**Two-axis welding positioner, 500 kg**

**Who needs it and why**
- Fabricators who run robot welding cells and maintain the machines themselves.
- The positioner tilts and turns the work, so that the robot can weld each seam in a good position.
- Volume: 120 a year.

**Work and motion**
- Work up to 500 kg, its centre of gravity up to 240 mm off the table's axis and 150 mm above the table.
- Tilt ±90° at 50°/s; rotation ±360° at 70°/s.
- Torque available for the work: at least 1,764 N·m in tilt and 1,180 N·m in rotation.
- Work reaching 400 mm from the table's axis swings clear at every tilt.
- Repeatability ±0.15 mm at 400 mm radius.

**Safety**
- The load stays held when power fails.
- If the tilt is driven past its end at full force, it must stop before the table touches the frame.

**Must fit**
- Existing fixtures: a plain round table, 800 mm across, with a 140 mm centre hole.
- Supply: 400 V three-phase, 4.5 kW of motor power in all. Amplifiers sit in the cell's cabinet; motor, encoder and switch leads end in M23 connectors.
- Welding return: 500 A continuous through a 185 mm² lead. None of it may pass through a bearing.
- Concrete floor with M12 anchors, supplied with the cell.

**Limits**
- Plan size with the table level: 1,300 × 900 mm.
- Table height when level: 900 mm at most.
- Own mass: 600 kg at most.

**Environment**
- Indoors, 5 to 40 °C, in a fenced cell with spatter and grinding dust.

**Service**
- Either motor, and any part worn by the welding current, can be changed on site with the table in place.

The designer's answer:

**Layout and loads**

1. **The table sits above a short cradle between two pedestals.** A dropped cradle, with the table's face on the tilt axis, would cut the work's tilt moment to 4,905 N × √(0.15² + 0.24²) = 1,388 N·m. But its cheeks must span the 800 mm table: 820 gap + 48 for cheeks + 373 for the drive side + 238 for the idler side = 1,479 mm, over the 1,300 limit. A one-sided arm is shorter, but puts the whole overhung load on the tilt reducer's bearings. My cradle is 436 mm long and passes under the table. The plan is 1,140 mm over the feet by 800 mm over the table.

2. **The tilt axis lies 582 mm up, the table's face 812 mm.** At 90° a 400 mm radius reaches down to 182 mm, 50 mm above the sole plates. The 230 mm between axis and face holds the rotation reducer and lets the faceplate pass the hoods.

3. **The worst tilt moment is 2,481 N·m.** The work's centre lies 380 mm above the axis and 240 mm to the side. Table and cradle add an estimated 320 N·m, of which the 118 kg faceplate gives 250. So √((4,905 × 0.38 + 320)² + (4,905 × 0.24)²) = 2,481 N·m. This also limits the faceplate: at 51 mm instead of 31 it would weigh 76 kg more, lift the work by 20 mm and bring the moment to about 2,730 N·m.

**Turning 500 kg within 4.5 kW**

4. **Tilt: a 3 kW servo on a solid cycloidal reducer, 219:1.** The motor gives 14.3 × 219 × 0.88 = 2,756 N·m; the reducer's 2,600 N·m rating governs. A worm drive at about 50% efficiency would need 2,481 × 0.873 / 0.5 = 4.3 kW, leaving almost nothing for rotation.

5. **Rotation: a 1.5 kW servo on a hollow cycloidal reducer.** With the table vertical the work asks 4,905 × 0.24 = 1,177 N·m; the reducer is rated 1,196. The motor hangs 125 mm off the axis and drives a centre gear 25:100, for 147:1 in all. That leaves the bore free for the welding current. The gears' 0.2 mm backlash is only 0.02 mm at 400 mm radius, because the 36.75:1 reducer follows them.

**Carrying the torque into the floor**

6. **An 18 mm upright plate holds the tilt reducer.** Five M10 screws and two dowels fix its foot, and two gussets brace it. At the 5,200 N·m peak the outermost screw sees about 10 kN. The 200 × 300 × 10 column below sees only about 6.5 MPa in bending from it.

7. **A hub joins reducer and cradle.** Twelve M12 screws at 50 kN hold 5,760 N·m by friction at 0.15; the eight at the cheek hold 5,100, so a 12 mm dowel backs each joint.

8. **The idler runs in a self-aligning 70 mm pillow block.** The C45 trunnion carries about 6 kN, 53 mm from its flange: 16 MPa. Its 56 mm bore passes three cables in a 52 mm row.

9. **The machine must be anchored.** With full work its weight resists 1,000 × 9.81 × 0.32 = 3,140 N·m, less than the drive's peak.

**Keeping 500 A out of the bearings**

10. **The table is insulated from its reducer.** A laminate disc lies under the table hub. Twelve screws pass through laminate sleeves and clamp through a steel ring on a laminate ring; six laminate dowels back up friction.

11. **The current goes down the reducer's bore.** A steel tube ends in a brass collector, and two carbon half rings press on its underside. About 57 cm² of contact gives 8.8 A/cm². A shoe on the table's rim would stand in the spatter and rub about nine times as fast.

**The ends of tilt**

12. **Four stages.** Software stops at 90°, switches at 91°, polyurethane buffers at about 92°, steel at 96°. There the faceplate is still 11 mm from the drive cap. Peak drive and gravity together press about 7,500 N·m / 0.1185 m = 63 kN on the steel.

**Cables and covers**

13. **Connectors sit in the drive column's end wall,** with sockets that differ in key or number of poles. Cables for the far side cross in a duct. The cradle's cables climb the idler column and twist 90° each way.

14. **Hoods and pans are 1.52 mm sheet,** held by M5 screws. Slots in the bottom pan let out brush heat.

**Making, at 120 a year**
- Frame: S235 box section, sawn, and laser-cut plate, welded in a jig; no patterns to pay for. The pads for upright, gussets and idler bearing are milled afterwards in one set-up, and a shim takes up the rest.
- Cradle: S235 plates, machined loose, then dowelled and screwed. This keeps the reducer's seat open to the cutter.
- Faceplate: plasma-cut C45, roughed on both sides before either is finished.
- Hubs, trunnion and motor adapter: C45, turned; pilots give their centring.
- Gears: 16MnCr5, hobbed, case-hardened, with ground seats.
- Insulators: phenolic laminate, turned or routed.
- Hoods and pans: DC01, laser-cut, folded, powder coated.
- Bought: motors, reducers, bearings, seals, brushes, connectors, switches and buffers.

**Assembly and service**
1. Weld, machine and paint the frame; fit the upright, the tilt drive with its cables, and the hub.
2. Build the cradle upside down on the bench with the rotation drive in it.
3. Hoist it in, bolt it to the hub, then slide on, shim and bolt the idler bearing.
4. Fit flag and switches, and draw in and clamp the cradle's cables. Then fit the table hub with its insulators, the tube, the collector and the brushes.
5. Fit the connector plate, pans, idler hood, faceplate and drive hood.
6. For a tilt motor change, unload the table, take off the bottom pan, pin the cradle with a 12 mm pin and slide off the drive hood. The rotation motor drops out below with the bottom pan off. The table's only brake goes with it, so here too unload the table and pin the cradle level first. The brush plate comes down on four screws.

**Check against the brief**
- Three open points hold up the release of the model that follows: the efficiency under Torque, the motor curve under Rotation speed, and the bearing thrust in the last point.
- Torque: met in tilt, not yet shown in rotation. Tilt leaves 2,280 N·m for the work, against 1,764 asked and 2,204 in the worst position; the table's reducer is rated 1,196 against 1,180. Both margins are thin, and the table motor's 9.6 × 147 × 0.86 = 1,214 N·m rests on an assumed efficiency. At least 84% must be confirmed for reducer and gears together, or the motor needs more torque.
- Carrying 500 kg: to be tested. The table reducer's bearings see about 1.8 kN·m of overturning, to be confirmed with its supplier.
- Travel: met. Rotation is limited by software only.
- Tilt speed: met; 2,000 rpm gives 55°/s.
- Rotation speed: to be confirmed at full offset load. Rated torque lasts to 61°/s; at 70°/s about 1,060 N·m remains for steady running. The work's moment rises and falls as the table turns, and heats the motor like a steady 1,177 / √2 = 832 N·m. Its peak takes 1,177 / (147 × 0.86) = 9.3 N·m at 70 / 6 × 147 = 1,715 rpm, which the motor's short-time torque curve must show.
- Repeatability: to be tested.
- Swing: met, 450 mm.
- Holding: met. The brakes hold 22 × 219 = 4,818 and 20 × 147 = 2,940 N·m, against loads of 2,481 and 1,177.
- Overrun: clearance met; strength to be tested. Without help from screw friction, one stop-arm dowel would see about 250 MPa in shear. Soft dowels may yield at that, so all four in the stops are hardened ones to ISO 8734.
- Fixtures, supply and connectors: met, with an 800 mm table and 140 mm hole, 3 + 1.5 = 4.5 kW at 400 V, and M23 sockets.
- Anchors: the holes suit M12; their hold in the floor is to be tested.
- Welding return: insulated path met; 500 A continuous to be tested. I estimate 100 W at the brushes and 110 °C at the shaft seal. The table's zeroing pin bridges the insulation and must be out before welding. It is to come with the machine and be made of phenolic laminate, so that a forgotten one carries no current. The model has the holes for it and for the 12 mm tilt pin, but not yet the pins.
- Plan, height and mass: met, at 1,140 × 800 mm, 812 mm and 500 kg.
- Spatter, dust and temperature: to be tested. The pan's slots face sideways at full tilt; if dirt reaches the brushes there, they need a baffle.
- Service: met by access. With the brushes down, the collector unscrews from its tube.
- Another weak spot: the idler bearing is locked to its shaft, so a cradle 20 K warmer than the frame pushes about 0.14 mm against bearing play. This stays open: the thrust on both sides' bearings has to be worked out before release, and if it is too high, the trunnion needs a seat that slides.

design.py (build123d, millimetres) builds the pieces and their assembly, and ends with product, the parts list, where each made piece names the folder of its shop programs. Its other words: bodies: what moves as one, the first standing still; joins: how the copies of a body hold; joints: a tree, each at 0 in the pose drawn; couples: gears, screws, belts and cables; followers: pushed along until they touch; springs: their two ends; cables: drawn only; order: each copy with the way it comes from, and how far; show: about six seconds of the product at work; carries: the load of its use; yearly: how many are made in a year; spec: the ratings, loads, sizes and flows of such a product; drives: what moves each axis; tools: tool points with their payload; unit: two parts of one bought reducer or screw; tolerances: datums, sizes and fits that matter, by piece. Part 1 of 3:

FILE: design.py
"""Two-axis tilt-and-rotate welding positioner, 500 kg class."""

from math import acos, atan2, cos, degrees, pi, radians, sin, tan

from build123d import *


# ---------------------------------------------------------------- stock and standards
gauge_16, gauge_11 = 1.52, 3.04  # sheet
plate_5, plate_6, plate_13, plate_16, plate_19, plate_25 = 4.76, 6.35, 12.7, 15.88, 19.05, 25.4
fit, wide_fit = 0.04, 0.1  # play of a pilot in a turned or ground seat, and in a milled one
lead = 0.8  # lead-in chamfer of seats and pilots
dowel_float, dowel_position = 1, 0.025  # radial room each way of a dowel in a slot; zone of the holes of the upright's dowels
edge_break = 0.5  # chamfer on the edges of plates that a hand meets
PITCH = {5: 0.8, 6: 1.0, 8: 1.25, 10: 1.5, 12: 1.75, 20: 2.5}
TAP_DRILL = {5: 4.2, 6: 5.0, 8: 6.8, 10: 8.5, 12: 10.2, 20: 17.5}
CLEAR = {5: 5.5, 6: 6.6, 8: 9.0, 10: 11.0, 12: 13.5, 20: 22.0}
SINK = {6: (11, 6.5), 8: (15, 9), 10: (18, 11), 12: (20, 13)}  # DIN 974 counterbores: diameter, depth
HEAD = {5: (8.5, 4), 6: (10, 5), 8: (13, 6), 10: (16, 8), 12: (18, 10), 20: (30, 17)}  # ISO 4762: diameter, key
GLAND = {2: (2.7, 1.5), 3: (3.9, 2.3)}  # room for an O-ring by its cord: width, depth


def ring(count, circle, start=0.0):
    """Evenly spaced points on a bolt circle."""
    return [(circle / 2 * cos(a), circle / 2 * sin(a)) for a in (radians(start + 360 * k / count) for k in range(count))]


def corners(x, y):
    return [(x, y), (-x, y), (-x, -y), (x, -y)]


def fan(radius, *angles):
    """Points at those angles from +y toward +x."""
    return [(radius * sin(radians(a)), radius * cos(radians(a))) for a in angles]


# ---------------------------------------------------------------- axes
tilt_z = 582  # the tilt axis runs along x
table_x = 32  # the table's axis crosses it here
table_z = 812

# ---------------------------------------------------------------- base
base_l, base_w = 1000, 500
tube_w, tube_h, tube_wall, tube_r = 80, 100, 5, 7
rail_l, rail_y = base_l - 2 * gauge_11, (base_w - tube_w) / 2
member_l = base_w - 2 * tube_w
end_member_x = base_l / 2 - 10 - tube_w / 2
cross_member_x = 290  # under the columns' inner walls
duct_d, duct_wall, duct_hole, duct_y = 60.3, 2.9, 61, 40  # a motor's plug passes it; it lies in the bottom of its holes
duct_l = 2 * cross_member_x + tube_w + 12
foot_side, foot_out, foot_r = 155, 70, 3
anchor_d, anchors = 16, [(-38, 42), (42, -38)]  # for M12 floor anchors, from the base's corner
tube_z = plate_16 + tube_h / 2
duct_z, bush_bore, bush_l = tube_z - (duct_hole - duct_d) / 2, 50, 14
base_z = plate_16 + tube_h
sole_l, sole_w, sole_r = 240, 494, 3
sole_holes = [(95, 226), (95, -226)]  # M8, for cell fittings
sole_window, sole_window_x = (72, 150, 15), -10
sole_z = base_z + plate_16

# ---------------------------------------------------------------- pedestals
column_x, column_l, column_w, column_wall, column_r = 380, 200, 300, 10, 13
deck_l, deck_w = 2 * column_x - sole_l - 1, 490
drive_cap_z, drive_cap_x, drive_cap_l, drive_cap_w, drive_cap_r = 421, -386, 306, 340, 10
pad_depth, pad_r = 2, 6  # the pads for upright, gussets and pillow block are milled on the welded frame, in one set-up
pad_front, pad_half, pad_strip, idler_pad = 24, 135, (172, 21), (84, 274)
cable_window, drive_cleat = (40, 64, 12), (-400, 78)  # in each cap; beside the tilt motor
drive_column_h = drive_cap_z - plate_19 - sole_z
block_h, shim_t = 79.4, 2.28  # centre height of a UCP214 pillow block; its shim is picked from 0.3 to 4.76 to align it
idler_cap_z, idler_cap_l, idler_cap_w, idler_cap_r = tilt_z - block_h - shim_t + pad_depth, 216, 308, 3
idler_column_h = idler_cap_z - plate_19 - sole_z
entry_d, entry_z = 60, 191 - sole_z
tooling_d, column_tooling = 8, (-15, 15)  # holes by which a piece is held for boring; these lie opposite the entry
plate_sink = 20  # in a plate that is faced, they are countersunk for the screws' heads
drive_tooling = [(50, 22), (50, 46)]  # opposite the connectors, from their middle; the cradle hides them from most sides
panel_z, panel_window = 300 - sole_z, (130, 120, 10)  # connectors in the drive column's end wall, clear of the table's sweep; a hand hole behind the idler column
panel_size, panel_screws = (170, 160, 6), corners(75, 70)
socket_thread, socket_thread_l, socket_tail = (25, 1.5), 12, 36  # M25 x 1.5 of the M23 receptacles, and their cable clamps
socket_flat, socket_play = 11.5, 0.15  # the flat that keeps a receptacle from turning
sockets = {  # place, and the angle of the key: no plug fits another's socket
    "tilt power": ((-24, -30), 0), "table power": ((24, -30), 120),
    "tilt encoder": ((-42, 32), 0), "table encoder": ((0, 32), 120), "switches": ((42, 32), 240),
}
earth_y, earth_z = -30, 200 - sole_z  # M8 stud under the connectors
bracket_x, bracket_w, bracket_h = 420, 60, 80  # behind the cable entry
return_hole, return_screws = 31, [(-22, 0), (22, 0)]

# ---------------------------------------------------------------- covers
bend_r, cover_hole = 1.6, 6.5
drive_hood = dict(x=-559, length=304, half=134.5, height=294, shoulder=32, flange=drive_cap_w / 2, holes=(54, 154, 254), hole_y=161)
idler_hood = dict(x=272, length=216, half=139, height=205, shoulder=70, flange=idler_cap_w / 2, holes=(28, 108, 188), hole_y=148)
shield_slot = 78
cradle_l, cradle_w, cradle_h = 436, 270, 286
side_pan = dict(length=362, width=cradle_h, depth=46, holes=(-120, 0, 120))
bottom_pan = dict(length=362, width=cradle_w, depth=48, holes=(-100, 0, 100))
pan_screw_x, pan_gap = 201, 0.2
vent_l, vent_w, vent_pitch, vent_rows = 80, 6, (16, 100), (12, 2)  # slots under the brush and the table motor

# ---------------------------------------------------------------- tilt drive
upright_x, upright_half, upright_top, upright_shoulder = -235, 133, 132, 31
upright_t, upright_tooling = 18, [(x, z) for y, z in ((95, 105), (72, -118)) for x in (-y, y)]  # its back is faced
upright_z = drive_cap_z - pad_depth
upright_drop = tilt_z - upright_z
notch_w, notch_depth, notch_y, notch_z = 18, 12, 124.5, (7, -63, -133)  # the top screws go into the reducer's case, the others into the gussets
foot_screws, foot_dowels = (-106, -80, 0, 80, 106), (-60, 60)  # in the upright's milled lower edge
gusset_l, gusset_h, gusset_tip, gusset_toe = 140, 106, 22, (55, 24)  # screwed on, with both edges milled square
gusset_screws = (-100, -128)
tilt_case_d, tilt_pilot, tilt_flange_t, tilt_nose, tilt_tail = 260, 220, 40, 26, 20  # size 260 solid cycloidal reducer
tilt_case_screws = ring(12, 242, 15)
tilt_out, tilt_out_d, tilt_out_pilot = 46, 194, 80
tilt_out_screws, tilt_out_dowels, tilt_dowel_d = ring(12, 128, 15), ring(2, 164, 90), 12
tilt_out_pin, tilt_hub_pin = tilt_out_dowels[:1], tilt_out_dowels[1:]  # one dowel clocks the hub on the reducer, the other the cheek on the hub
tilt_ratio = 219
adapter_t, adapter_pocket, adapter_plugs = 44, tilt_tail + 1.5, ring(2, 172, 90)
plug_core, plug_thread = 9, 11  # M10 x 1 grease ports
seat_x = upright_x - upright_t
tilt_motor_x = seat_x - tilt_flange_t - adapter_t
recess = 3  # pilot recesses in the cheeks and the faceplate
cheek_x = table_x - cradle_l / 2
tilt_hub_t, tilt_hub_spigot = cheek_x + recess - seat_x - tilt_out, 6
cradle_screws = fan(85, *(side * (90 + a) for side in (-1, 1) for a in (-26, -9, 9, 26)))  # cheek to hub, either side of the table motor

# ---------------------------------------------------------------- tilt stops, between the upright and the drive cheek
switch_angle, stop_angle = 91, 96  # the buffers are met between them, at 92
stop_t, stop_in, stop_land, stop_out = 45, 114, 123, 174  # radii; steel meets steel from the first to the second
stop_half, stop_low = 33, 158  # the block spans twice that angle, under the axis
stop_screws, stop_dowels, stop_dowel_d = [(-18, -141), (18, -141)], [(-42, -132), (42, -132)], 16
arm_half, arm_top, arm_seat, arm_fillet = 180 - stop_angle - stop_half, 152, 21, 10
arm_screws, arm_dowels = fan(130, -16, 0, 16), fan(130, -32, 32)
buffer_d, buffer_l, buffer_r, buffer_z, buffer_stud = 40, 30, 153, 24.5, 14
lock_d, lock_y, lock_z = 12, 66, -130  # a service pin through cheek and block zeroes the tilt, and holds it for a motor change

# ---------------------------------------------------------------- servo motors, 130 flange
motor_sq, motor_flange_t, motor_spigot, motor_spigot_h = 130, 12, 110, 6
motor_screws, motor_thread = ring(4, 145, 45), 15
shaft_d, shaft_shoulder, shaft_l = 22, 10, 55
key_w, key_l, key_z, keyway_to = 6, 36, 33, 13.8  # DIN 6885 key 6 x 6 x 36
tilt_stator_l, turn_stator_l, brake_l, encoder_l, encoder_d = 140, 115, 40, 35, 100
port_back, port_h = 22, 14  # power socket from the stator's end; length of a socket's thread
plug_rise, plug_l = 24, 48

# ---------------------------------------------------------------- idler side
trunnion_d, trunnion_bore, trunnion_flange, trunnion_flange_t, trunnion_l = 70, 56, 136, 18, 141
trunnion_screws, trunnion_flat = ring(8, 110, 22.5), 31.5  # a hexagon of 63 takes the switch flag
trunnion_x = table_x + cradle_l / 2 - recess
block_x, block_l, block_w, block_foot, block_screws = 318, 266, 72, 27, (-105, 105)
flag_x, flag_hub, flag_w, flag_l, flag_play = 366, 96, 40, 115, 0.6
switch_y, switch_l, switch_gap = 95, 50, 2
switch_lead = 3  # a switch answers while the flag's edge is still so far from its axis
switch_slot, switch_travel, switch_nut_t = 12.5, 4, 6  # it is set so far up or down in its bracket, and clamped between two nuts
switch_z = tilt_z - idler_cap_z - flag_w / 2 - switch_y * tan(radians(switch_angle - 90)) - switch_lead
angle_x, angle_h, angle_foot, angle_wall, angle_l, angle_screws = 392, 75, 50, 6, 40, [(34, -11), (34, 11)]  # the switches' brackets
cleat_x, cleat_l, cleat_w, cleat_t, cleat_screws = 448, 120, 26, 20, [(14, -39), (14, 39)]
cleat_ways = [(-20, 12), (2, 25), (22, 8)]  # place and diameter: power, welding return, encoder
cleat_squeeze, cleat_gap, cleat_bolts = 0.9, 2, (-50, 50)  # a way's share of its cable; what the cross bolts can draw up
cleat_hole = 6 + cleat_gap
guide_t, guide_slot = 10, (30, 58, 10)
switch_way_x, switch_gland = 462, (12, 1.5)

# ---------------------------------------------------------------- cradle and rotation drive
cheek_t, cheek_tooling = 24, corners(45, 100)  # the inner faces are machined
top_screws, top_dowels = (-108, -84, -18, 18, 84, 108), (-54, 54)
tie_h, tie_l, tie_y, tie_z = 30, cradle_l - 2 * cheek_t, 108, 471
top_z, top_seat, top_land = tilt_z + cradle_h / 2, 1, cheek_t + 1
lifting_eyes = corners(170, 90)  # M12 eye bolts lift the cradle with its drive
zero_d, zero_hole = 8, [(160, 0)]  # a laminate service pin through the cradle's top into the faceplate zeroes the table
turn_case_d, turn_nose_d, turn_tail_d, turn_flange_t, turn_nose, turn_tail = 250, 200, 208, 42, 15, 8  # size 120 hollow cycloidal reducer
turn_case_screws = [p for k, p in enumerate(ring(16, 233)) if k % 8]
turn_out, turn_out_pilot, turn_hollow = 19, 90, 71
turn_out_screws, turn_out_dowels = ring(12, 116, 15), ring(6, 158, 45)
turn_case_dowel, housing_screws = ring(1, 233), ring(2, 233, 101.25)
case_slot_depth = 11  # in the cradle's top, for the case's dowel
turn_ratio = 36.75
case_z = top_z + top_seat
housing_z, housing_t = case_z - turn_flange_t, 72
module, wheel_teeth, pinion_teeth, backlash = 2, 100, 25, 0.1
motor_offset = module * (wheel_teeth + pinion_teeth) / 2
wheel_room, pinion_room_d, pinion_roof = 35, 60, 9.5
bearing_id, bearing_od, bearing_w = 80, 100, 10  # 6816
bearing_float = 0.5  # its outer ring slides in an H7 seat, as the reducer locates the gear
bearing_relief, seal_od, seal_w, housing_bore = (94, 2), 80, 10, 70
housing_posts, housing_plugs = corners(40, 70), ring(2, 184, 90)
housing_notch = (-112, 66, 10)  # both corners beside the motor are cut back, so that a key reaches the cradle's screws
wheel_z, wheel_w, wheel_bore, wheel_shoulder = 14, 18, 68, 86
input_flange, input_recess, wheel_screws = 120, 5, ring(6, 104)
pinion_l, pinion_w, pinion_hub, washer_d, washer_t = 50, 22, 38, 31, 4
motor_z = housing_z - housing_t

# ---------------------------------------------------------------- table
table_d, table_t, table_bore, table_sink = 800, 31, 140, 16
table_screws, table_dowel = ring(12, 182), ring(1, 182, 15)
disc_d, disc_t, disc_spigot = 180, 4, 5
hub_z = case_z + turn_out + disc_t
hub_d, hub_step, hub_floor, hub_cup, hub_pilot, hub_pilot_h = 210, 6, 11, 144, 156, 2.5
hub_h = table_z - table_t - hub_z
sleeve_d, sleeve_bore, liner_t, liner_bore, clamp_d, clamp_bore = 13, 10.2, 2, 87, 139, 93  # insulation of the hub's screws
key_pin_d, key_pin_depth = 12, 10  # laminate dowels between reducer and hub
lid_d, lid_t, lid_hole, lid_play = 148, 3, 40, 0.4  # the spatter cover lies in the hub, under the faceplate

# ---------------------------------------------------------------- welding return
spindle_d, spindle_bore, spindle_flange, spindle_flange_t, spindle_screws = 60, 40, 86, 8, ring(6, 73)
spindle_thread, spindle_thread_l, spindle_relief = (50, 2), 17, (47, 4.15)
spindle_nose, spindle_nose_angle = 56, 20  # lead-in for the seal's lip, DIN 3760
spindle_groove = (55.4, 4.15, 14.5)  # O-ring groove: diameter, width, distance from the flange
collector_d, collector_t, collector_z, collector_rim = 110, 18, 570, (3, 8)  # the rim keeps grease off the brush
spindle_l = hub_z + hub_floor - collector_z - collector_t
brush_bore, brush_t, brush_split, brush_pins, braid_z, braid_d = 60, 30, 4, ring(4, 82, 45), 10, 10
brush_z, brush_wear, brush_give = collector_z - brush_t, 4, 3
pin_d, pin_l, pin_tip_d = 10, 45, 8
post_l, brush_plate_size, brush_plate_t = 100, (104, 164, 10), 10
spring_wire, spring_od, spring_coils, spring_free = 1.6, 14, 6, 38
spring_z = motor_z - post_l
spring_l = brush_z - spring_z
bar_x, bar_w, bar_l, bar_feet = 80, 40, 152, (-60, 60)  # the terminal bar hangs on two insulators
insulator_d, insulator_l, insulator_stud = 30, 40, 12

UP = (Align.CENTER, Align.CENTER, Align.MIN)
DOWN = (Align.CENTER, Align.CENTER, Align.MAX)


# ================================================================ sketches and features that pieces share
def chamfered(points):
    """The points of an outline; a third number breaks that corner."""
    out = []
    for before, point, after in zip(points[-1:] + points[:-1], points, points[1:] + points[:1]):
        here = Vector(*point[:2])
        if len(point) == 2:
            out.append(point)
        else:
            out += [tuple(here + (Vector(*other[:2]) - here).normalized() * point[2])[:2] for other in (before, after)]
    return out


def half_section(points):
    """The section of a round piece, from (radius, z) points."""
    with BuildSketch(Plane.XZ) as section:
        with BuildLine():
            Polyline(*chamfered(points), close=True)
        make_face()
    return section.sketch


def below(z=0.0):
    """A plane from which holes go upward, with the piece's own x."""
    return Plane((0, 0, z), (1, 0, 0), (0, 0, -1))


def mirrored(points):
    return [(x, -y) for x, y in points]


def edge(at, outward):
    """A plane on a plate's edge, from which a hole goes inward."""
    return Plane(at, z_dir=outward)


def blind_thread(size, depth):
    """A tapped hole at each current location, drilled three pitches deeper than its thread."""
    Cylinder(size / 2, depth, align=DOWN, mode=Mode.SUBTRACT)
    Cylinder(TAP_DRILL[size] / 2, depth + 3 * PITCH[size], align=DOWN, mode=Mode.SUBTRACT)


def pocket(diameter, depth):
    Cylinder(diameter / 2, depth, align=DOWN, mode=Mode.SUBTRACT)


def seat(diameter, depth):
    """A bored seat with its lead-in at each current location."""
    pocket(diameter, depth)
    Cone(diameter / 2, diameter / 2 + lead, lead, align=DOWN, mode=Mode.SUBTRACT)


def gland(diameter, cord):
    """The step round a pilot in which an O-ring is squeezed."""
    pocket(diameter + 2 * GLAND[cord][0], GLAND[cord][1])


def grease_port(depth):
    pocket(10, plug_thread)
    pocket(plug_core, depth)


def slot_outline(diameter, at):
    """A radial slot for the dowel of a bought unit: the pilot beside it centres, and the dowel only clocks."""
    with BuildSketch() as outline:
        with Locations(at):
            SlotCenterToCenter(2 * dowel_float, diameter + fit, rotation=degrees(atan2(at[1], at[0])))
    return outline.sketch


def dowel_slot(diameter, at, z, depth):
    """That slot with its lead-in, cut upward from a face at z."""
    with BuildPart() as slot:
        extrude(Pos(0, 0, z) * slot_outline(diameter, at), depth)
        extrude(Pos(0, 0, z) * slot_outline(diameter + 2 * lead, at), lead, taper=45)
    return slot.part


def outer_edges(plate, *sides):
    """The outline of a plate's underside (0) or top (-1)."""
    return [line for side in sides for line in plate.faces().sort_by(Axis.Z)[side].outer_wire().edges()]


def sunk_tooling(points):
    """Holds a plate while its face at z = 0 is milled."""
    with Locations(below()), Locations(*mirrored(points)):
        CounterSinkHole(tooling_d / 2, plate_sink / 2, counter_sink_angle=90)


def box_section(width, height, wall, radius):
    with BuildSketch() as section:
        RectangleRounded(width, height, radius)
        RectangleRounded(width - 2 * wall, height - 2 * wall, radius - wall, mode=Mode.SUBTRACT)
    return section.sketch


def gable(half, low, high, shoulder):
    """An outline with upright sides and two sloping shoulders."""
    return [(half, low), (half, high - shoulder), (half - shoulder, high), (shoulder - half, high), (-half, high - shoulder), (-half, low)]


def bent_section(plane, midline):
    """The section of cover sheet that is folded along a midline."""
    with BuildSketch(plane) as section:
        with BuildLine():
            FilletPolyline(*midline, radius=bend_r + gauge_16 / 2)
        trace(line_width=gauge_16)
    return section.sketch


def spur_outline(teeth):
    """Involute teeth of 20 degrees, the first on +x."""
    pitch_r = module * teeth / 2
    base_r, root_r, tip_r = pitch_r * cos(radians(20)), pitch_r - 1.25 * module, pitch_r + module
    involute = lambda r: tan(acos(base_r / r)) - acos(base_r / r) if r > base_r else 0
    half = lambda r: (pi * module / 2 - backlash) / (2 * pitch_r) + involute(pitch_r) - involute(r)
    polar = lambda r, a: (r * cos(a), r * sin(a))
    radii = [root_r + (tip_r - root_r) * k / 5 for k in range(6)]
    with BuildSketch() as outline:
        with BuildLine():
            for k in range(teeth):
                a, step = 2 * pi * k / teeth, 2 * pi / teeth
                Spline(*[polar(r, a - half(r)) for r in radii])
                ThreePointArc(polar(tip_r, a - half(tip_r)), polar(tip_r, a), polar(tip_r, a + half(tip_r)))
                Spline(*[polar(r, a + half(r)) for r in radii[::-1]])
                ThreePointArc(polar(root_r, a + half(root_r)), polar(root_r, a + step / 2), polar(root_r, a + step - half(root_r)))
        make_face()
    return outline.sketch


# ================================================================ base and pedestals, one weldment
# The sawn and bored edges of its tubes are dressed to 0.3 by hand, with the seams, before painting; they are drawn square
def make_rail():
    with BuildPart() as rail:
        extrude(box_section(tube_w, tube_h, tube_wall, tube_r), rail_l / 2, both=True)
        with Locations(edge((0, -tube_h / 2, 0), (0, -1, 0))):
            pocket(CLEAR[5], tube_wall + 1)  # vent for welding
    return rail.part


def make_rail_cap():
    with BuildPart() as cap:
        with BuildSketch():
            RectangleRounded(tube_w, tube_h, tube_r)
        extrude(amount=gauge_11)
    return cap.part


def make_end_member():
    with BuildPart() as member:
        extrude(box_section(tube_w, tube_h, tube_wall, tube_r), member_l / 2, both=True)
        with Locations(edge((0, -tube_h / 2, 0), (0, -1, 0))):
            pocket(CLEAR[5], tube_wall + 1)  # vent for welding
    return member.part


def make_cross_member():
    with BuildPart() as member:
        add(make_end_member())
        with Locations(edge((tube_w / 2, 0, duct_y), (1, 0, 0))):
            pocket(duct_hole, tube_w)
    return member.part


def make_cable_duct():
    with BuildPart() as duct:
        Cylinder(duct_d / 2, duct_l)
        Hole(duct_d / 2 - duct_wall)
    return duct.part


def make_deck():
    with BuildPart() as deck:
        Box(deck_l, deck_w, gauge_11, align=UP)
    return deck.part


def make_foot():
    """Its origin lies under the base's corner."""
    with BuildPart() as foot:
        with BuildSketch():
            with Locations((foot_out - foot_side / 2, foot_out - foot_side / 2)):
                RectangleRounded(foot_side, foot_side, foot_r)
            with Locations(*anchors):
                Circle(anchor_d / 2, mode=Mode.SUBTRACT)
        extrude(amount=plate_16)
    return foot.part


def make_sole_plate():
    with BuildPart() as sole:
        with BuildSketch():
            RectangleRounded(sole_l, sole_w, sole_r)
            with Locations((sole_window_x, 0)):
                RectangleRounded(*sole_window, mode=Mode.SUBTRACT)
        extrude(amount=plate_16)
        chamfer(outer_edges(sole, 0, -1), edge_break)
        with Locations(*sole_holes):
            Hole(8 / 2)
    return sole.part


def make_socket_bracket():
    """Its origin lies on the axis of the cable entry; the fork is open, so that the cable's lug passes."""
    with BuildPart() as bracket:
        with BuildSketch():
            with Locations((0, bracket_h / 2 - entry_z)):
                Rectangle(bracket_w, bracket_h)
            with Locations((0, bracket_h / 2)):
                SlotCenterToCenter(bracket_h, return_hole, rotation=90, mode=Mode.SUBTRACT)
        extrude(amount=plate_6)
        with Locations(*return_screws):
            Hole(5 / 2)
    return bracket.part


end_wall = Plane((-column_l / 2, 0, panel_z), (0, -1, 0), (-1, 0, 0))
rear_wall = Plane((0, column_w / 2, panel_z), (-1, 0, 0), (0, 1, 0))


def column(height, wall, screw):
    """A length of box section with a window in one wall, and threads round it."""
    with BuildPart() as post:
        extrude(box_section(column_l, column_w, column_wall, column_r), height)
        with BuildSketch(wall):
            RectangleRounded(*panel_window)
        extrude(amount=-column_wall, mode=Mode.SUBTRACT)
        with Locations(wall), Locations(*panel_screws):
            pocket(screw, column_wall + 1)
    return post.part


def make_drive_column():
    with BuildPart() as post:
        add(column(drive_column_h, end_wall, 6))
        with Locations(edge((-column_l / 2, earth_y, earth_z), (-1, 0, 0))):
            pocket(8, column_wall + 1)
        with Locations(*[edge((column_l / 2, y, panel_z + z), (1, 0, 0)) for y, z in drive_tooling]):
            pocket(tooling_d, column_wall + 1)
    return post.part


def make_idler_column():
    with BuildPart() as post:
        add(column(idler_column_h, rear_wall, 5))
        with Locations(edge((column_l / 2, 0, entry_z), (1, 0, 0))):
            pocket(entry_d, column_wall + 1)
        with Locations(*[edge((-column_l / 2, y, entry_z), (-1, 0, 0)) for y in column_tooling]):
            pocket(tooling_d, column_wall + 1)
    return post.part


def hood_screws(hood, centre):
    """The screws of a hood's flanges, from the centre of its cap plate."""
    return [(hood["x"] + x - centre, side * hood["hole_y"]) for side in (-1, 1) for x in hood["holes"]]


upright_mid = upright_x - upright_t / 2 - drive_cap_x
cleat_pair = cleat_screws + [(-x, y) for x, y in cleat_screws]
gusset_feet = [(seat_x + x, side * notch_y) for side in (-1, 1) for x in gusset_screws]
cleat_feet = [(drive_cleat[0] - drive_cap_x + y, drive_cleat[1] + x) for x, y in cleat_pair]
drive_cap_threads = {
    5: hood_screws(drive_hood, drive_cap_x),
    6: cleat_feet + [(x - drive_cap_x, y) for x, y in gusset_feet],
}


def drive_pad():
    """A strip along the cap's inner edge for the upright, and one for each gusset."""
    front = drive_cap_l / 2
    with BuildSketch() as pad:
        with Locations((front, 0)):
            RectangleRounded(2 * pad_front, 2 * pad_half, pad_r)
        with Locations(*[(front - pad_strip[0] / 2, side * (pad_half - pad_strip[1] / 2)) for side in (-1, 1)]):
            RectangleRounded(*pad_strip, pad_r)
    return pad.sketch


def make_drive_cap():
    with BuildPart() as cap:
        with BuildSketch():
            RectangleRounded(drive_cap_l, drive_cap_w, drive_cap_r)
            with Locations((drive_cleat[0] - drive_cap_x, drive_cleat[1])):
                RectangleRounded(*cable_window, rotation=90, mode=Mode.SUBTRACT)
        extrude(amount=plate_19)
        chamfer(outer_edges(cap, 0, -1), edge_break)
        extrude(Pos(0, 0, plate_19) * drive_pad(), -pad_depth, mode=Mode.SUBTRACT)
        for size, places in drive_cap_threads.items():
            with Locations(*places):
                Hole(size / 2)
        with Locations(*[(upright_mid, y) for y in foot_dowels]):
            Hole(8 / 2)
        with Locations(below()), Locations(*[(upright_mid, y) for y in foot_screws]):
            CounterBoreHole(CLEAR[10] / 2, SINK[10][0] / 2, SINK[10][1])
    return cap.part


switch_ways = [(switch_way_x - column_x, y) for y in (-switch_y, switch_y)]
idler_cap_threads = {
    5: hood_screws(idler_hood, column_x),
    6: [(cleat_x - column_x + x, y) for x, y in cleat_pair] + [(angle_x - column_x + x, side * switch_y + y) for side in (-1, 1) for x, y in angle_screws],
    20: [(block_x - column_x, y) for y in block_screws],
}


def make_idler_cap():
    with BuildPart() as cap:
        with BuildSketch():
            RectangleRounded(idler_cap_l, idler_cap_w, idler_cap_r)
            with Locations((cleat_x - column_x, 0)):
                RectangleRounded(*cable_window, mode=Mode.SUBTRACT)
        extrude(amount=plate_19)
        chamfer(outer_edges(cap, 0, -1), edge_break)
        with BuildSketch(Plane.XY.offset(plate_19)):
            with Locations((block_x - column_x, 0)):
                RectangleRounded(*idler_pad, pad_r)
        extrude(amount=-pad_depth, mode=Mode.SUBTRACT)
        with Locations(*switch_ways):
            Hole(switch_gland[0] / 2)
        for size, places in idler_cap_threads.items():
            with Locations(*places):
                Hole(size / 2)
    return cap.part


def make_connector_plate():
    with BuildPart() as plate:
        with BuildSketch() as hole:
            Circle(socket_thread[0] / 2 + socket_play)
            split(bisect_by=Plane((0, -socket_flat - socket_play, 0), z_dir=(0, 1, 0)))
        with BuildSketch() as outline:
            RectangleRounded(*panel_size)
            with Locations(*[place for place, _ in sockets.values()]):
                add(hole.sketch, mode=Mode.SUBTRACT)
        extrude(outline.sketch, plate_5)
        with Locations(*panel_screws):
            Hole(CLEAR[6] / 2)
    return plate.part


def make_hand_hole_cover():
    with BuildPart() as cover:
        with BuildSketch():
            RectangleRounded(*panel_size)
        extrude(amount=gauge_16)
        with Locations(*panel_screws):
            Hole(cover_hole / 2)
    return cover.part


# ================================================================ tilt axis
upright_outline = gable(upright_half, -upright_drop, upright_top, upright_shoulder)
notches = [(side * notch_y, z) for side in (-1, 1) for z in notch_z]
case_notches = [(side * notch_y, notch_z[0]) for side in (-1, 1)]
edge_thread, dowel_depth = 22, 14


def make_upright_plate():
    """Its origin lies on the tilt axis, in the machined face toward the motor."""
    with BuildPart() as plate:
        with BuildSketch():
            Polygon(*upright_outline, align=None)
        extrude(amount=upright_t)
        with Locations(below()):
            seat(tilt_pilot, upright_t)
        sunk_tooling(upright_tooling)
        for d, places in ((10, tilt_case_screws), (12, stop_screws), (stop_dowel_d, stop_dowels), (CLEAR[6], notches)):
            with Locations(*places):
                Hole(d / 2)
        with BuildSketch(Plane.XY.offset(upright_t)):
            with Locations(*[(y + notch_w * y / notch_y, z) for y, z in notches]):
                SlotCenterToCenter(2 * notch_w, notch_w)
        extrude(amount=-notch_depth, mode=Mode.SUBTRACT)
        with Locations(*[edge((y, -upright_drop, upright_t / 2), (0, -1, 0)) for y in foot_screws]):
            blind_thread(10, edge_thread)
        with Locations(*[edge((y, -upright_drop, upright_t / 2), (0, -1, 0)) for y in foot_dowels]):
            pocket(8, dowel_depth)
    return plate.part


gusset_outline = [(0, 0), (0, gusset_h), (-gusset_tip, gusset_h), (gusset_toe[0] - gusset_l, gusset_toe[1]), (-gusset_l, gusset_toe[1]), (-gusset_l, 0)]
gusset_thread = 12


def make_gusset():
    """Stands behind the upright plate; its origin is the lower corner at the plate."""
    with BuildPart() as gusset:
        with BuildSketch():
            Polygon(*gusset_outline, align=None)
        extrude(amount=plate_13)
        with Locations(*[edge((0, upright_drop + z, plate_13 / 2), (1, 0, 0)) for z in notch_z[1:]]):
            blind_thread(6, gusset_thread)
        with Locations(*[edge((x, gusset_toe[1], plate_13 / 2), (0, 1, 0)) for x in gusset_screws]):
            pocket(CLEAR[6], gusset_toe[1])
    return gusset.part


# The adapter's origin lies in the face on the reducer; +z runs to the motor.
adapter_outside = [(tilt_case_d / 2, 0, lead), (tilt_case_d / 2, adapter_t, lead)]
adapter_motor_side = [
    (motor_spigot / 2 + GLAND[3][0], adapter_t), (motor_spigot / 2 + GLAND[3][0], adapter_t - GLAND[3][1]),
    (motor_spigot / 2, adapter_t - GLAND[3][1], 0.5),
]
adapter_reducer_side = [
    (motor_spigot / 2, adapter_pocket, lead), (tilt_pilot / 2, adapter_pocket), (tilt_pilot / 2, GLAND[2][1], 0.5),
    (tilt_pilot / 2 + GLAND[2][0], GLAND[2][1]), (tilt_pilot / 2 + GLAND[2][0], 0),
]
adapter_section = adapter_outside + adapter_motor_side + adapter_reducer_side


def make_motor_adapter():
    """The motor's threads are blind, as grease lies behind them."""
    with BuildPart() as adapter:
        revolve(half_section(adapter_section), Axis.Z)
        with Locations(*tilt_case_screws):
            Hole(CLEAR[10] / 2)
        with Locations((0, 0, adapter_t)):
            with Locations(*motor_screws):
                blind_thread(8, motor_thread)
            with Locations(*adapter_plugs):
                grease_port(adapter_t)
    return adapter.part


tilt_hub_section = [
    (0, -tilt_hub_spigot), ((tilt_out_pilot - fit) / 2, -tilt_hub_spigot, lead), ((tilt_out_pilot - fit) / 2, 0),
    ((tilt_out_d - wide_fit) / 2, 0, lead), ((tilt_out_d - wide_fit) / 2, tilt_hub_t, lead), (0, tilt_hub_t),
]
tilt_slot_depth = dowel_depth + 1


def make_tilt_hub():
    with BuildPart() as hub:
        revolve(half_section(tilt_hub_section), Axis.Z)
        with Locations((0, 0, tilt_hub_t)), Locations(*tilt_out_screws):
            CounterBoreHole(CLEAR[12] / 2, SINK[12][0] / 2, SINK[12][1])
        with Locations(*cradle_screws):
            Hole(12 / 2)
        with Locations((0, 0, tilt_hub_t)), Locations(*tilt_hub_pin):
            pocket(tilt_dowel_d, dowel_depth)
        add(dowel_slot(tilt_dowel_d, *tilt_out_pin, 0, tilt_slot_depth), mode=Mode.SUBTRACT)
    return hub.part


def stop_block_outline():
    with BuildSketch() as outline:
        Polygon((0, 0), *fan(2 * stop_out, 180 + stop_half, 180 - stop_half), align=None)
        Circle(stop_out, mode=Mode.INTERSECT)
        Rectangle(2 * stop_out, 2 * stop_low, mode=Mode.INTERSECT)
        Circle(stop_in, mode=Mode.SUBTRACT)
    return outline.sketch


def make_stop_block():
    """Its origin lies on the tilt axis, in the face on the upright plate."""
    with BuildPart() as block:
        extrude(stop_block_outline(), stop_t)
        with Locations((0, 0, stop_t)), Locations(*stop_screws):
            CounterBoreHole(CLEAR[12] / 2, SINK[12][0] / 2, SINK[12][1])
        with Locations(*stop_dowels):
            Hole(stop_dowel_d / 2)
        with Locations((lock_y, lock_z)):
            Hole(lock_d / 2)
    return block.part


def on_flank(side, radius, back):
    """A point of the stop arm: so far out along one of its flanks, and so far behind it."""
    along, outward = (Vector(point) for point in fan(1, side * arm_half, side * (arm_half + 90)))
    return along * radius - outward * back


def buffer_seat(side):
    return edge(on_flank(side, buffer_r, arm_seat) + Vector(0, 0, buffer_z), on_flank(side, 0, -1))


def stop_arm_outline():
    steps = [(stop_land, 0), (stop_land, arm_seat), (stop_out, arm_seat), (stop_out, stop_in)]
    with BuildSketch() as outline:
        Polygon((0, 0), *[on_flank(1, *step) for step in steps], *[on_flank(-1, *step) for step in steps[::-1]], align=None)
        fillet([outline.vertices().sort_by_distance(on_flank(side, stop_land, arm_seat))[0] for side in (-1, 1)], arm_fillet)
        Rectangle(2 * stop_out, 2 * arm_top, mode=Mode.INTERSECT)
        Circle(stop_in, mode=Mode.SUBTRACT)
    return outline.sketch


def make_stop_arm():
    """Its origin lies on the tilt axis, in the face on the drive cheek."""
    with BuildPart() as arm:
        extrude(stop_arm_outline(), stop_t)
        with Locations((0, 0, stop_t)), Locations(*arm_screws):
            CounterBoreHole(CLEAR[12] / 2, SINK[12][0] / 2, SINK[12][1])
        with Locations(*arm_dowels):
            Hole(stop_dowel_d / 2)
        with Locations(buffer_seat(-1), buffer_seat(1)):
            blind_thread(8, buffer_stud + 2)
    return arm.part


trunnion_section = [
    (trunnion_bore / 2, 0, 2), ((trunnion_flange - wide_fit) / 2, 0, lead), ((trunnion_flange - wide_fit) / 2, trunnion_flange_t, lead),
    ((trunnion_d - fit) / 2, trunnion_flange_t, 2), ((trunnion_d - fit) / 2, trunnion_l, 1.5), (trunnion_bore / 2, trunnion_l, 1.5),
]


def make_trunnion():
    with BuildPart() as trunnion:
        revolve(half_section(trunnion_section), Axis.Z)
        with Locations((0, 0, trunnion_flange_t)), Locations(*trunnion_screws):
            CounterBoreHole(CLEAR[10] / 2, SINK[10][0] / 2, SINK[10][1])
        with Locations((0, 0, flag_x - trunnion_x)), PolarLocations(trunnion_flat, 6):
            Box(trunnion_d, trunnion_d, trunnion_l, align=(Align.MIN, Align.CENTER, Align.MIN), mode=Mode.SUBTRACT)
    return trunnion.part


def make_shim():
    with BuildPart() as shim:
        with BuildSketch():
            RectangleRounded(block_w, block_l, 4)
            with Locations(*[(0, y) for y in block_screws]):
                Circle(CLEAR[20] / 2, mode=Mode.SUBTRACT)
        extrude(amount=shim_t)
    return shim.part


def make_switch_flag():
    with BuildPart() as flag:
        with BuildSketch():
            Circle(flag_hub / 2)
            Rectangle(flag_w, flag_l, align=(Align.CENTER, Align.MIN))
        extrude(amount=plate_13)
        with BuildSketch() as socket:
            RegularPolygon(trunnion_flat + flag_play / 2, 6, major_radius=False, rotation=30)
            fillet(socket.vertices(), 5)
        extrude(amount=plate_13, mode=Mode.SUBTRACT)
        with Locations(edge((-flag_hub / 2, 0, plate_13 / 2), (-1, 0, 0))):
            pocket(6, flag_hub / 2)
    return flag.part


def switch_slot_outline():
    with BuildSketch(Plane.YZ) as outline:
        with Locations((0, switch_z)):
            SlotCenterToCenter(2 * switch_travel, switch_slot, rotation=90)
    return outline.sketch


def make_switch_bracket():
    with BuildPart() as bracket:
        with BuildSketch(Plane.XZ):
            Polygon((0, 0), (angle_foot, 0), (angle_foot, angle_wall), (angle_wall, angle_wall), (angle_wall, angle_h), (0, angle_h), align=None)
        extrude(amount=angle_l / 2, both=True)
        with Locations(*angle_screws):
            Hole(CLEAR[6] / 2)
        extrude(switch_slot_outline(), angle_wall, mode=Mode.SUBTRACT)
    return bracket.part


def make_cable_cleat():
    """Two cross bolts draw two of them onto the cables; they float on their wide holes until they are screwed down."""
    with BuildPart() as cleat:
        with BuildSketch():
            with Locations((cleat_gap / 2, 0)):
                Rectangle(cleat_w - cleat_gap / 2, cleat_l, align=(Align.MIN, Align.CENTER))
            for y, d in cleat_ways:
                with Locations((0, y)):
                    Circle(d * cleat_squeeze / 2, mode=Mode.SUBTRACT)
        extrude(amount=cleat_t)
        with Locations(*cleat_screws):
            Hole(cleat_hole / 2)
        with Locations(*[edge((cleat_w, y, cleat_t / 2), (1, 0, 0)) for y in cleat_bolts]):
            pocket(CLEAR[6], cleat_w)
    return cleat.part


def make_cable_guide():
    """Two of them keep the cables off the idler cap's edges, and let the twist run on down the column."""
    with BuildPart() as guide:
        with BuildSketch():
            Rectangle(cleat_w, cleat_l, align=(Align.MIN, Align.CENTER))
            RectangleRounded(*guide_slot, mode=Mode.SUBTRACT)
        extrude(amount=guide_t)
        with Locations(*cleat_screws):
            Hole(CLEAR[6] / 2)
    return guide.part


# ================================================================ cradle: plates that are machined loose, then dowelled and screwed together
pan_thread, pan_screw_z = 12, cheek_t - (cradle_l / 2 - pan_screw_x)
cheek_edge_holes = [((side * cradle_w / 2, y, pan_screw_z), (side, 0, 0)) for side in (-1, 1) for y in side_pan["holes"]]
cheek_edge_holes += [((x, -cradle_h / 2, pan_screw_z), (0, -1, 0)) for x in bottom_pan["holes"]]
cheek_cleat_screws, cleat_thread = [(y, x) for x, y in cleat_pair], 11
cheek_top, tie_screws, tie_thread = cradle_h / 2 + top_seat, [(side * tie_y, tie_z + tie_h / 2 - tilt_z) for side in (-1, 1)], 18


def cheek():
    """The inner face lies at z = 0, and the origin on the tilt axis."""
    with BuildPart() as plate:
        with Locations((0, top_seat / 2)):
            Box(cradle_w, cradle_h + top_seat, cheek_t, align=UP)
        sunk_tooling(cheek_tooling)
        with Locations((0, 0, cheek_t)), Locations(*tie_screws):
            CounterBoreHole(CLEAR[8] / 2, SINK[8][0] / 2, SINK[8][1])
        with Locations(*[edge((x, cheek_top, cheek_t / 2), (0, 1, 0)) for x in top_screws]):
            blind_thread(10, edge_thread)
        with Locations(*[edge((x, cheek_top, cheek_t / 2), (0, 1, 0)) for x in top_dowels]):
            pocket(8, dowel_depth)
        with Locations(*[edge(*hole) for hole in cheek_edge_holes]):
            blind_thread(5, pan_thread)
    return plate.part


def make_drive_cheek():
    with BuildPart() as plate:
        add(cheek())
        with Locations((0, 0, cheek_t)):
            seat(tilt_out_d, recess)
        with Locations(below()), Locations(*cradle_screws):
            CounterBoreHole(CLEAR[12] / 2, SINK[12][0] / 2, SINK[12][1])
        for d, places in ((tilt_dowel_d, tilt_hub_pin), (12, arm_screws), (stop_dowel_d, arm_dowels), (lock_d, [(-lock_y, lock_z)])):
            with Locations(*places):
                Hole(d / 2)
    return plate.part


def make_idler_cheek():
    with BuildPart() as plate:
        add(cheek())
        with Locations((0, 0, cheek_t)):
            seat(trunnion_flange, recess)
        Hole(trunnion_bore / 2)
        with Locations(*trunnion_screws):
            Hole(10 / 2)
        with Locations(below()), Locations(*cheek_cleat_screws):
            blind_thread(6, cleat_thread)
    return plate.part


def over_cheeks(places):
    return [(side * (cradle_l - cheek_t) / 2, y) for side in (-1, 1) for y in places]


def make_cradle_top():
    """The lands for the cheeks and the reducer's seat lie in one plane."""
    with BuildPart() as top:
        Box(cradle_l, cradle_w, plate_25, align=UP)
        with Locations(*[(side * (cradle_l - top_land) / 2, 0) for side in (-1, 1)]):
            Box(top_land, cradle_w, top_seat, align=UP, mode=Mode.SUBTRACT)
        with Locations(below()):
            pocket(turn_case_d + 2, top_seat)
        with Locations(below(top_seat)):
            seat(turn_nose_d, plate_25)
        with Locations((0, 0, plate_25)), Locations(*turn_case_screws, *over_cheeks(top_screws)):
            CounterBoreHole(CLEAR[10] / 2, SINK[10][0] / 2, SINK[10][1])
        for d, places in ((12, lifting_eyes), (8, over_cheeks(top_dowels)), (zero_d, zero_hole)):
            with Locations(*places):
                Hole(d / 2)
        add(dowel_slot(8, *turn_case_dowel, top_seat, case_slot_depth), mode=Mode.SUBTRACT)
    return top.part


def make_cradle_tie():
    with BuildPart() as tie:
        Box(tie_l, plate_16, tie_h, align=UP)
        with Locations(*[edge((side * tie_l / 2, 0, tie_h / 2), (side, 0, 0)) for side in (-1, 1)]):
            blind_thread(8, tie_thread)
    return tie.part


# ================================================================ rotation axis
housing_motor_screws = [(x - motor_offset, y) for x, y in motor_screws]
housing_ends = (-motor_offset - motor_sq / 2, turn_case_d / 2)
housing_tooling = corners(98, 108)
housing_insulators = [(bar_x, y) for y in bar_feet]
case_thread, post_thread, tooling_sink = 18, 14, 24


def make_gear_housing():
    """Its origin lies on the table's axis, in the face under the reducer."""
    with BuildPart() as housing:
        with Locations((sum(housing_ends) / 2, 0)):
            Box(housing_ends[1] - housing_ends[0], turn_case_d, housing_t, align=DOWN)
        notch_x, notch_half, notch_r = housing_notch
        with BuildSketch():
            with Locations(*[(notch_x - motor_sq / 2, side * (notch_half + motor_sq / 2)) for side in (-1, 1)]):
                RectangleRounded(motor_sq, motor_sq, notch_r)
        extrude(amount=-housing_t, mode=Mode.SUBTRACT)
        with Locations(Plane.XY, below(-housing_t)), Locations(*housing_tooling):
            CounterSinkHole(tooling_d / 2, tooling_sink / 2, counter_sink_angle=90)
        gland(turn_tail_d, 2)
        with Locations((0, 0, -GLAND[2][1])):
            seat(turn_tail_d, wheel_room - GLAND[2][1])
        with Locations((0, 0, -wheel_room)):
            seat(bearing_od, bearing_w + bearing_float)
            pocket(bearing_relief[0], bearing_w + bearing_relief[1])
        Hole(housing_bore / 2)
        with Locations(*turn_case_screws):
            blind_thread(10, case_thread)
        with Locations(*housing_screws):
            Hole(CLEAR[8] / 2)
        with Locations(below(-housing_t)):
            seat(seal_od, seal_w)
            with Locations((-motor_offset, 0)):
                gland(motor_spigot, 3)
                pocket(pinion_room_d, housing_t - pinion_roof)
            with Locations((-motor_offset, 0, -GLAND[3][1])):
                seat(motor_spigot, motor_spigot_h + 1 - GLAND[3][1])
            with Locations(*housing_motor_screws):
                blind_thread(8, motor_thread)
            with Locations(*housing_posts):
                blind_thread(6, post_thread)
            with Locations(*housing_insulators):
                blind_thread(8, post_thread)
            with Locations(*housing_plugs):
                grease_port(housing_t - wheel_room)
    return housing.part


wheel_tip_r, pinion_tip_r = module * (wheel_teeth + 2) / 2, module * (pinion_teeth + 2) / 2
wheel_hub = wheel_room - wheel_z - wheel_w
corner = 0.6  # fills the corners of ground seats against cracks
wheel_journal = bearing_id + 0.02  # m5 in the 6816
wheel_section = [
    (wheel_bore / 2, -wheel_hub - bearing_w, 0.5), (wheel_journal / 2, -wheel_hub - bearing_w, lead), (wheel_journal / 2, -wheel_hub, corner),
    (wheel_shoulder / 2, -wheel_hub), (wheel_shoulder / 2, 0, 1), (wheel_tip_r, 0), (wheel_tip_r, wheel_w),
    (input_flange / 2, wheel_w, lead), (input_flange / 2, wheel_w - input_recess, corner), (wheel_bore / 2, wheel_w - input_recess, 0.5),
]


def make_centre_gear():
    """Its origin lies in the lower face of the teeth."""
    with BuildPart() as gear:
        extrude(spur_outline(wheel_teeth), wheel_w)
        Hole(wheel_tip_r - 4 * module)
        revolve(half_section([(min(r, wheel_tip_r - 3 * module), *rest) for r, *rest in wheel_section]), Axis.Z)
        with Locations(below()), Locations(*wheel_screws):
            CounterBoreHole(CLEAR[6] / 2, SINK[6][0] / 2, SINK[6][1])
    return gear.part


pinion_bore_section = [(0, 0), (shaft_d / 2 + 0.5, 0), (shaft_d / 2, 0.5), (shaft_d / 2, pinion_l - washer_t), (washer_d / 2 + 0.5, pinion_l - washer_t), (washer_d / 2 + 0.5, pinion_l), (0, pinion_l)]


def make_pinion():
    with BuildPart() as pinion:
        Cylinder(pinion_hub / 2, pinion_l - pinion_w, align=UP)
        extrude(spur_outline(pinion_teeth).moved(Pos(0, 0, pinion_l - pinion_w)), pinion_w)
        revolve(half_section(pinion_bore_section), Axis.Z, mode=Mode.SUBTRACT)
        Box(keyway_to, key_w, pinion_l, align=(Align.MIN, Align.CENTER, Align.MIN), mode=Mode.SUBTRACT)
    return pinion.part


washer_sink = 13.5  # for an ISO 10642 M6 head
washer_section = [(CLEAR[6] / 2, 0), (washer_d / 2, 0), (washer_d / 2, washer_t, 0.5), (washer_sink / 2, washer_t), (CLEAR[6] / 2, washer_t - (washer_sink - CLEAR[6]) / 2)]


def make_pinion_washer():
    with BuildPart() as washer:
        revolve(half_section(washer_section), Axis.Z)
    return washer.part


def make_faceplate():
    with BuildPart() as plate:
        Cylinder(table_d / 2, table_t, align=UP)
        chamfer(outer_edges(plate, 0, -1), edge_break)
        with Locations((0, 0, table_t)):
            CounterSinkHole(table_bore / 2, table_bore / 2 + edge_break, counter_sink_angle=90)
        with Locations(below()):
            seat(hub_pilot, recess)
        with Locations((0, 0, table_t)), Locations(*table_screws):
            CounterBoreHole(CLEAR[10] / 2, SINK[10][0] / 2, table_sink)
            Cone(SINK[10][0] / 2, SINK[10][0] / 2 + edge_break, edge_break, align=DOWN, mode=Mode.SUBTRACT)
        with Locations(below()):
            with Locations(*mirrored(table_dowel)):
                pocket(8, dowel_depth)
            with Locations(*mirrored(zero_hole)):
                pocket(zero_d, dowel_depth)
    return plate.part


hub_top = hub_h + hub_pilot_h
hub_section = [
    (spindle_d / 2, 0, lead), (disc_d / 2 - 2, 0), (disc_d / 2 - 2, hub_step), (hub_d / 2, hub_step, lead), (hub_d / 2, hub_h, lead),
    ((hub_pilot - wide_fit) / 2, hub_h), ((hub_pilot - wide_fit) / 2, hub_top, lead), (lid_d / 2, hub_top, 0.5), (lid_d / 2, hub_top - lid_t),
    (hub_cup / 2, hub_top - lid_t), (hub_cup / 2, hub_floor), (spindle_d / 2, hub_floor, lead),
]
sleeve_hole, hub_thread = sleeve_d + 0.5, 18


def make_table_hub():
    with BuildPart() as hub:
        revolve(half_section(hub_section), Axis.Z)
        with Locations(*turn_out_screws):
            Hole(sleeve_hole / 2)
        with Locations(*spindle_screws):
            Hole(6 / 2)
        with Locations(below()), Locations(*mirrored(turn_out_dowels)):
            pocket(key_pin_d, key_pin_depth)
        with Locations((0, 0, hub_h)):
            with Locations(*table_screws):
                blind_thread(10, hub_thread)
            with Locations(*table_dowel):
                pocket(8, dowel_depth)
    return hub.part


disc_section = [
    (spindle_d / 2 + 0.05, -disc_spigot), (turn_out_pilot / 2 - 0.05, -disc_spigot, lead), (turn_out_pilot / 2 - 0.05, 0),
    (disc_d / 2, 0), (disc_d / 2, disc_t), (spindle_d / 2 + 0.05, disc_t, lead),
]


def make_insulating_disc():
    with BuildPart() as disc:
        revolve(half_section(disc_section), Axis.Z)
        with Locations(*turn_out_screws):
            Hole(sleeve_hole / 2)
        with Locations(*turn_out_dowels):
            Hole(key_pin_d / 2)
    return disc.part


sleeve_l = disc_t + hub_floor + liner_t - 0.5
sleeve_section = [(sleeve_bore / 2, 0), (sleeve_d / 2, 0, 0.4), (sleeve_d / 2, sleeve_l), (sleeve_bore / 2, sleeve_l)]


def make_insulating_sleeve():
    """It stands loose round a screw, and bears none of its force."""
    with BuildPart() as sleeve:
        revolve(half_section(sleeve_section), Axis.Z)
    return sleeve.part


key_pin_l = 2 * key_pin_depth + disc_t - 0.4
key_pin_section = [(0, 0), ((key_pin_d - 0.02) / 2, 0, lead), ((key_pin_d - 0.02) / 2, key_pin_l), (0, key_pin_l)]


def make_insulating_dowel():
    with BuildPart() as pin:
        revolve(half_section(key_pin_section), Axis.Z)
    return pin.part


def screw_ring(outside, bore, thickness, hole):
    with BuildPart() as plate:
        Cylinder(outside / 2, thickness, align=UP)
        Hole(bore / 2)
        with Locations(*turn_out_screws):
            Hole(hole / 2)
    return plate.part

def make_insulating_ring():
    return screw_ring(hub_cup - lid_play, liner_bore, liner_t, sleeve_hole)


def make_clamp_ring():
    """It spreads the force of the hub's screws over the insulating ring."""
    return screw_ring(clamp_d, clamp_bore, plate_5, CLEAR[10])


def make_spatter_cover():
    with BuildPart() as lid:
        Cylinder((lid_d - lid_play) / 2, lid_t, align=UP)
        Hole(lid_hole / 2)
    return lid.part


spindle_end, spindle_land = -spindle_l - spindle_thread_l, spindle_d - fit
spindle_nose_l = (spindle_land - spindle_nose) / 2 / tan(radians(spindle_nose_angle))
spindle_section = [
    (spindle_bore / 2, spindle_end), (spindle_thread[0] / 2, spindle_end, 1.5), (spindle_thread[0] / 2, -spindle_l),
    (spindle_nose / 2, -spindle_l), (spindle_land / 2, spindle_nose_l - spindle_l), (spindle_land / 2, 0, corner), (spindle_flange / 2, 0),
    (spindle_flange / 2, spindle_flange_t, 0.5), (spindle_bore / 2, spindle_flange_t, 1),
]
spindle_grooves = [(spindle_groove[0], spindle_groove[1], -spindle_groove[2]), (*spindle_relief, -spindle_l)]  # diameter, width, upper flank


def make_table_shaft():
    """The hollow shaft that takes the welding current down through the reducer."""
    with BuildPart() as shaft:
        revolve(half_section(spindle_section), Axis.Z)
        for d, width, z in spindle_grooves:
            revolve(half_section([(d / 2, z), (d / 2, z - width), (spindle_d, z - width), (spindle_d, z)]), Axis.Z, mode=Mode.SUBTRACT)
        with Locations(*spindle_screws):
            Hole(CLEAR[6] / 2)
    return shaft.part


collector_top = collector_t + collector_rim[1]
collector_section = [
    (spindle_thread[0] / 2, 0), (collector_d / 2, 0, 0.5), (collector_d / 2, collector_top, 0.5), (collector_d / 2 - collector_rim[0], collector_top),
    (collector_d / 2 - collector_rim[0], collector_t), (spindle_thread[0] / 2, collector_t),
]
collector_screw_z, spanner_hole = 8, (8, 10)


def make_collector_ring():
    with BuildPart() as collector:
        revolve(half_section(collector_section), Axis.Z)
        with Locations(edge((0, -collector_d / 2, collector_screw_z), (0, -1, 0))):
            pocket(6, collector_d / 2)
        with Locations(*[edge((side * collector_d / 2, 0, collector_t / 2), (side, 0, 0)) for side in (-1, 1)]):
            pocket(*spanner_hole)
    return collector.part


bar_lug_y = cleat_ways[1][0]


def make_terminal_bar():
    with BuildPart() as bar:
        Box(bar_w, bar_l, plate_6, align=DOWN)
        with Locations((0, bar_lug_y)):
            Hole(CLEAR[12] / 2)
        with Locations(*[(0, y) for y in bar_feet]):
            Hole(CLEAR[8] / 2)
    return bar.part


pin_tip = pin_tip_d + 0.06  # pressed into the brush plate
pin_section = [(0, pin_l), (pin_d / 2, pin_l, lead), (pin_d / 2, 0), (pin_tip / 2, 0), (pin_tip / 2, -brush_plate_t, lead), (0, -brush_plate_t)]


def make_guide_pin():
    with BuildPart() as pin:
        revolve(half_section(pin_section), Axis.Z)
    return pin.part


def make_brush_spring():
    with BuildPart() as spring:
        Cylinder(spring_od / 2, spring_l, align=UP)
        Hole(spring_od / 2 - spring_wire)
    return spring.part


def make_brush_plate():
    with BuildPart() as plate:
        with BuildSketch():
            RectangleRounded(*brush_plate_size)
            Circle(brush_bore / 2, mode=Mode.SUBTRACT)
        extrude(amount=brush_plate_t)
        with Locations(*brush_pins):
            Hole(pin_tip_d / 2)
        with Locations(*housing_posts):
            Hole(CLEAR[6] / 2)
    return plate.part


# ================================================================ covers
# Their blanks, like the deck, are too large and thin to tumble: the cut edges are brushed round to 0.3, and are drawn square
def hood_midline(hood):
    """The middle of the sheet, from the tip of one flange to the tip of the other, as (y, z)."""
    t = gauge_16 / 2
    arch = gable(hood["half"] - t, t, hood["height"] - t, hood["shoulder"] - t * (1 - tan(radians(22.5))))
    return [(hood["flange"], t), *arch, (-hood["flange"], t)]


def hood_span(hood):
    """Where the folded part of a hood begins and ends, between its end plates."""
    return gauge_16, hood["length"] - (gauge_16 if hood is idler_hood else 0)


def hood_shell(hood):
    start, end = hood_span(hood)
    with BuildPart() as shell:
        extrude(bent_section(Plane.YZ.offset(start), hood_midline(hood)), end - start, dir=(1, 0, 0))
        with Locations(*hood_screws(hood, hood["x"])):
            Hole(cover_hole / 2)
    return shell.part


def hood_end(hood):
    with BuildPart() as end:
        with BuildSketch() as outline:
            Polygon(*gable(hood["half"], 0, hood["height"], hood["shoulder"]), align=None)
            fillet(outline.vertices().filter_by(lambda v: v.Y > 0), bend_r + gauge_16)
        extrude(amount=gauge_16)
    return end.part


def make_drive_hood():
    return hood_shell(drive_hood)


def make_drive_hood_end():
    return hood_end(drive_hood)


def make_idler_hood():
    return hood_shell(idler_hood)


def make_idler_hood_end():
    return hood_end(idler_hood)


def make_idler_hood_shield():
    """The inner end of the idler hood, slotted to drop over the trunnion."""
    with BuildPart() as shield:
        add(hood_end(idler_hood))
        with BuildSketch():
            SlotCenterToCenter(2 * (tilt_z - idler_cap_z), shield_slot, rotation=90)
        extrude(amount=gauge_16, mode=Mode.SUBTRACT)
    return shield.part


def pan_midlines(pan):
    """The middle of the sheet along the pan (flange to flange) and across it; the outer face lies at z = 0."""
    t, x, y, z = gauge_16 / 2, pan["length"] / 2, pan["width"] / 2, pan["depth"]
    along = [(-cradle_l / 2, z - t), (t - x, z - t), (t - x, t), (x - t, t), (x - t, z - t), (cradle_l / 2, z - t)]
    return along, [(t - y, z), (t - y, t), (y - t, t), (y - t, z)]


pan_corner = bend_r + gauge_16
pan_relief = pan_corner + gauge_16


def pan_shell(pan):
    """A shallow box with two flanges; its corners are closed above a relief."""
    along, across = pan_midlines(pan)
    x, y, z = pan["length"] / 2, pan["width"] / 2, pan["depth"]
    with BuildPart() as shell:
        extrude(bent_section(Plane.XZ, along), y - pan_corner, both=True)
        extrude(bent_section(Plane.YZ, across), x - pan_corner, both=True)
        for side in (-1, 1):
            wall = [(side * (x - gauge_16 / 2), pan_relief), (side * (x - gauge_16 / 2), z - gauge_16 / 2), (side * cradle_l / 2, z - gauge_16 / 2)]
            extrude(bent_section(Plane.XZ, wall), y, both=True)
            with Locations((0, side * (y - gauge_16 / 2), pan_relief)):
                Box(2 * (x - gauge_16 - pan_gap), gauge_16, z - pan_relief, align=UP)
        with Locations(*[(side * pan_screw_x, y, z) for side in (-1, 1) for y in pan["holes"]]):
            pocket(cover_hole, gauge_16)
    return shell.part


def make_side_pan():
    return pan_shell(side_pan)


def pan_vents():
    with BuildSketch() as vents:
        with GridLocations(*vent_pitch, *vent_rows):
            SlotOverall(vent_l, vent_w, rotation=90)
    return vents.sketch


def make_bottom_pan():
    with BuildPart() as pan:
        add(pan_shell(bottom_pan))
        extrude(pan_vents(), gauge_16, mode=Mode.SUBTRACT)
    return pan.part


# ================================================================ bought parts, to their catalogue sizes
def turned(points):
    with BuildPart() as part:
        revolve(half_section(points), Axis.Z)
    return part.part


def tube(bore, outside, low, high):
    return turned([(bore / 2, low), (outside / 2, low), (outside / 2, high), (bore / 2, high)])


def hexagon(across_flats, z=0.0):
    with BuildSketch(Plane.XY.offset(z)) as outline:
        RegularPolygon(across_flats / 2, 6, major_radius=False)
    return outline.sketch


def cap_screw(size, length):
    head, key = HEAD[size]
    with BuildPart() as screw:
        revolve(half_section([(0, -length), (size / 2, -length, 0.6), (size / 2, 0), (head / 2, 0), (head / 2, size, size / 12), (0, size)]), Axis.Z)
        extrude(hexagon(key, size), -0.55 * size, mode=Mode.SUBTRACT)
    return screw.part


def button_screw(length):
    with BuildPart() as screw:
        revolve(half_section([(0, -length), (2.5, -length, 0.6), (2.5, 0), (4.75, 0), (4.75, 0.4), (4.3, 1.1), (3.3, 2.05), (1.9, 2.75), (0, 2.75)]), Axis.Z)
        extrude(hexagon(3, 2.75), -1.6, mode=Mode.SUBTRACT)
    return screw.part


def countersunk_screw(length):
    with BuildPart() as screw:
        revolve(half_section([(0, -length), (3, -length, 0.6), (3, -3.72), (6.72, 0), (0, 0)]), Axis.Z)
        extrude(hexagon(4), -2.5, mode=Mode.SUBTRACT)
    return screw.part


def set_screw(size, length):
    with BuildPart() as screw:
        revolve(half_section([(0, -length), (size / 2, -length, 0.6), (size / 2, 0), (0, 0)]), Axis.Z)
        extrude(hexagon(size / 2), -0.39 * size, mode=Mode.SUBTRACT)
    return screw.part


def nut(size, across_flats, height):
    with BuildPart() as part:
        extrude(hexagon(across_flats), height)
        Hole(size / 2)
    return part.part


def make_lock_nut():
    with BuildPart() as part:
        add(turned([(3, 0), (4.7, 0), (4.7, 6.3), (4, 7), (3, 7)]))
        extrude(hexagon(10), 5.2)
        Hole(6 / 2)
    return part.part


def dowel(d, length):
    return turned([(0, 0), (d / 2, 0, d / 10), (d / 2, length, d / 10), (0, length)])


def o_ring(bore, cord):
    with BuildPart() as part:
        Torus((bore + cord) / 2, cord / 2)
    return part.part


def make_grease_plug():
    with BuildPart() as plug:
        revolve(half_section([(0, -8), (5, -8, 0.5), (5, 0), (7, 0), (7, 3, 0.5), (0, 3)]), Axis.Z)
        extrude(hexagon(5, 3), -5, mode=Mode.SUBTRACT)
    return plug.part


def make_motor_key():
    """Lies in the keyway of a motor's shaft, on +x."""
    with BuildPart() as key:
        with BuildSketch(Plane.YZ.offset(shaft_d / 2 - 3.5)):
            with Locations((0, key_z)):
                SlotOverall(key_l, key_w, rotation=90)
        extrude(amount=key_w)
    return key.part
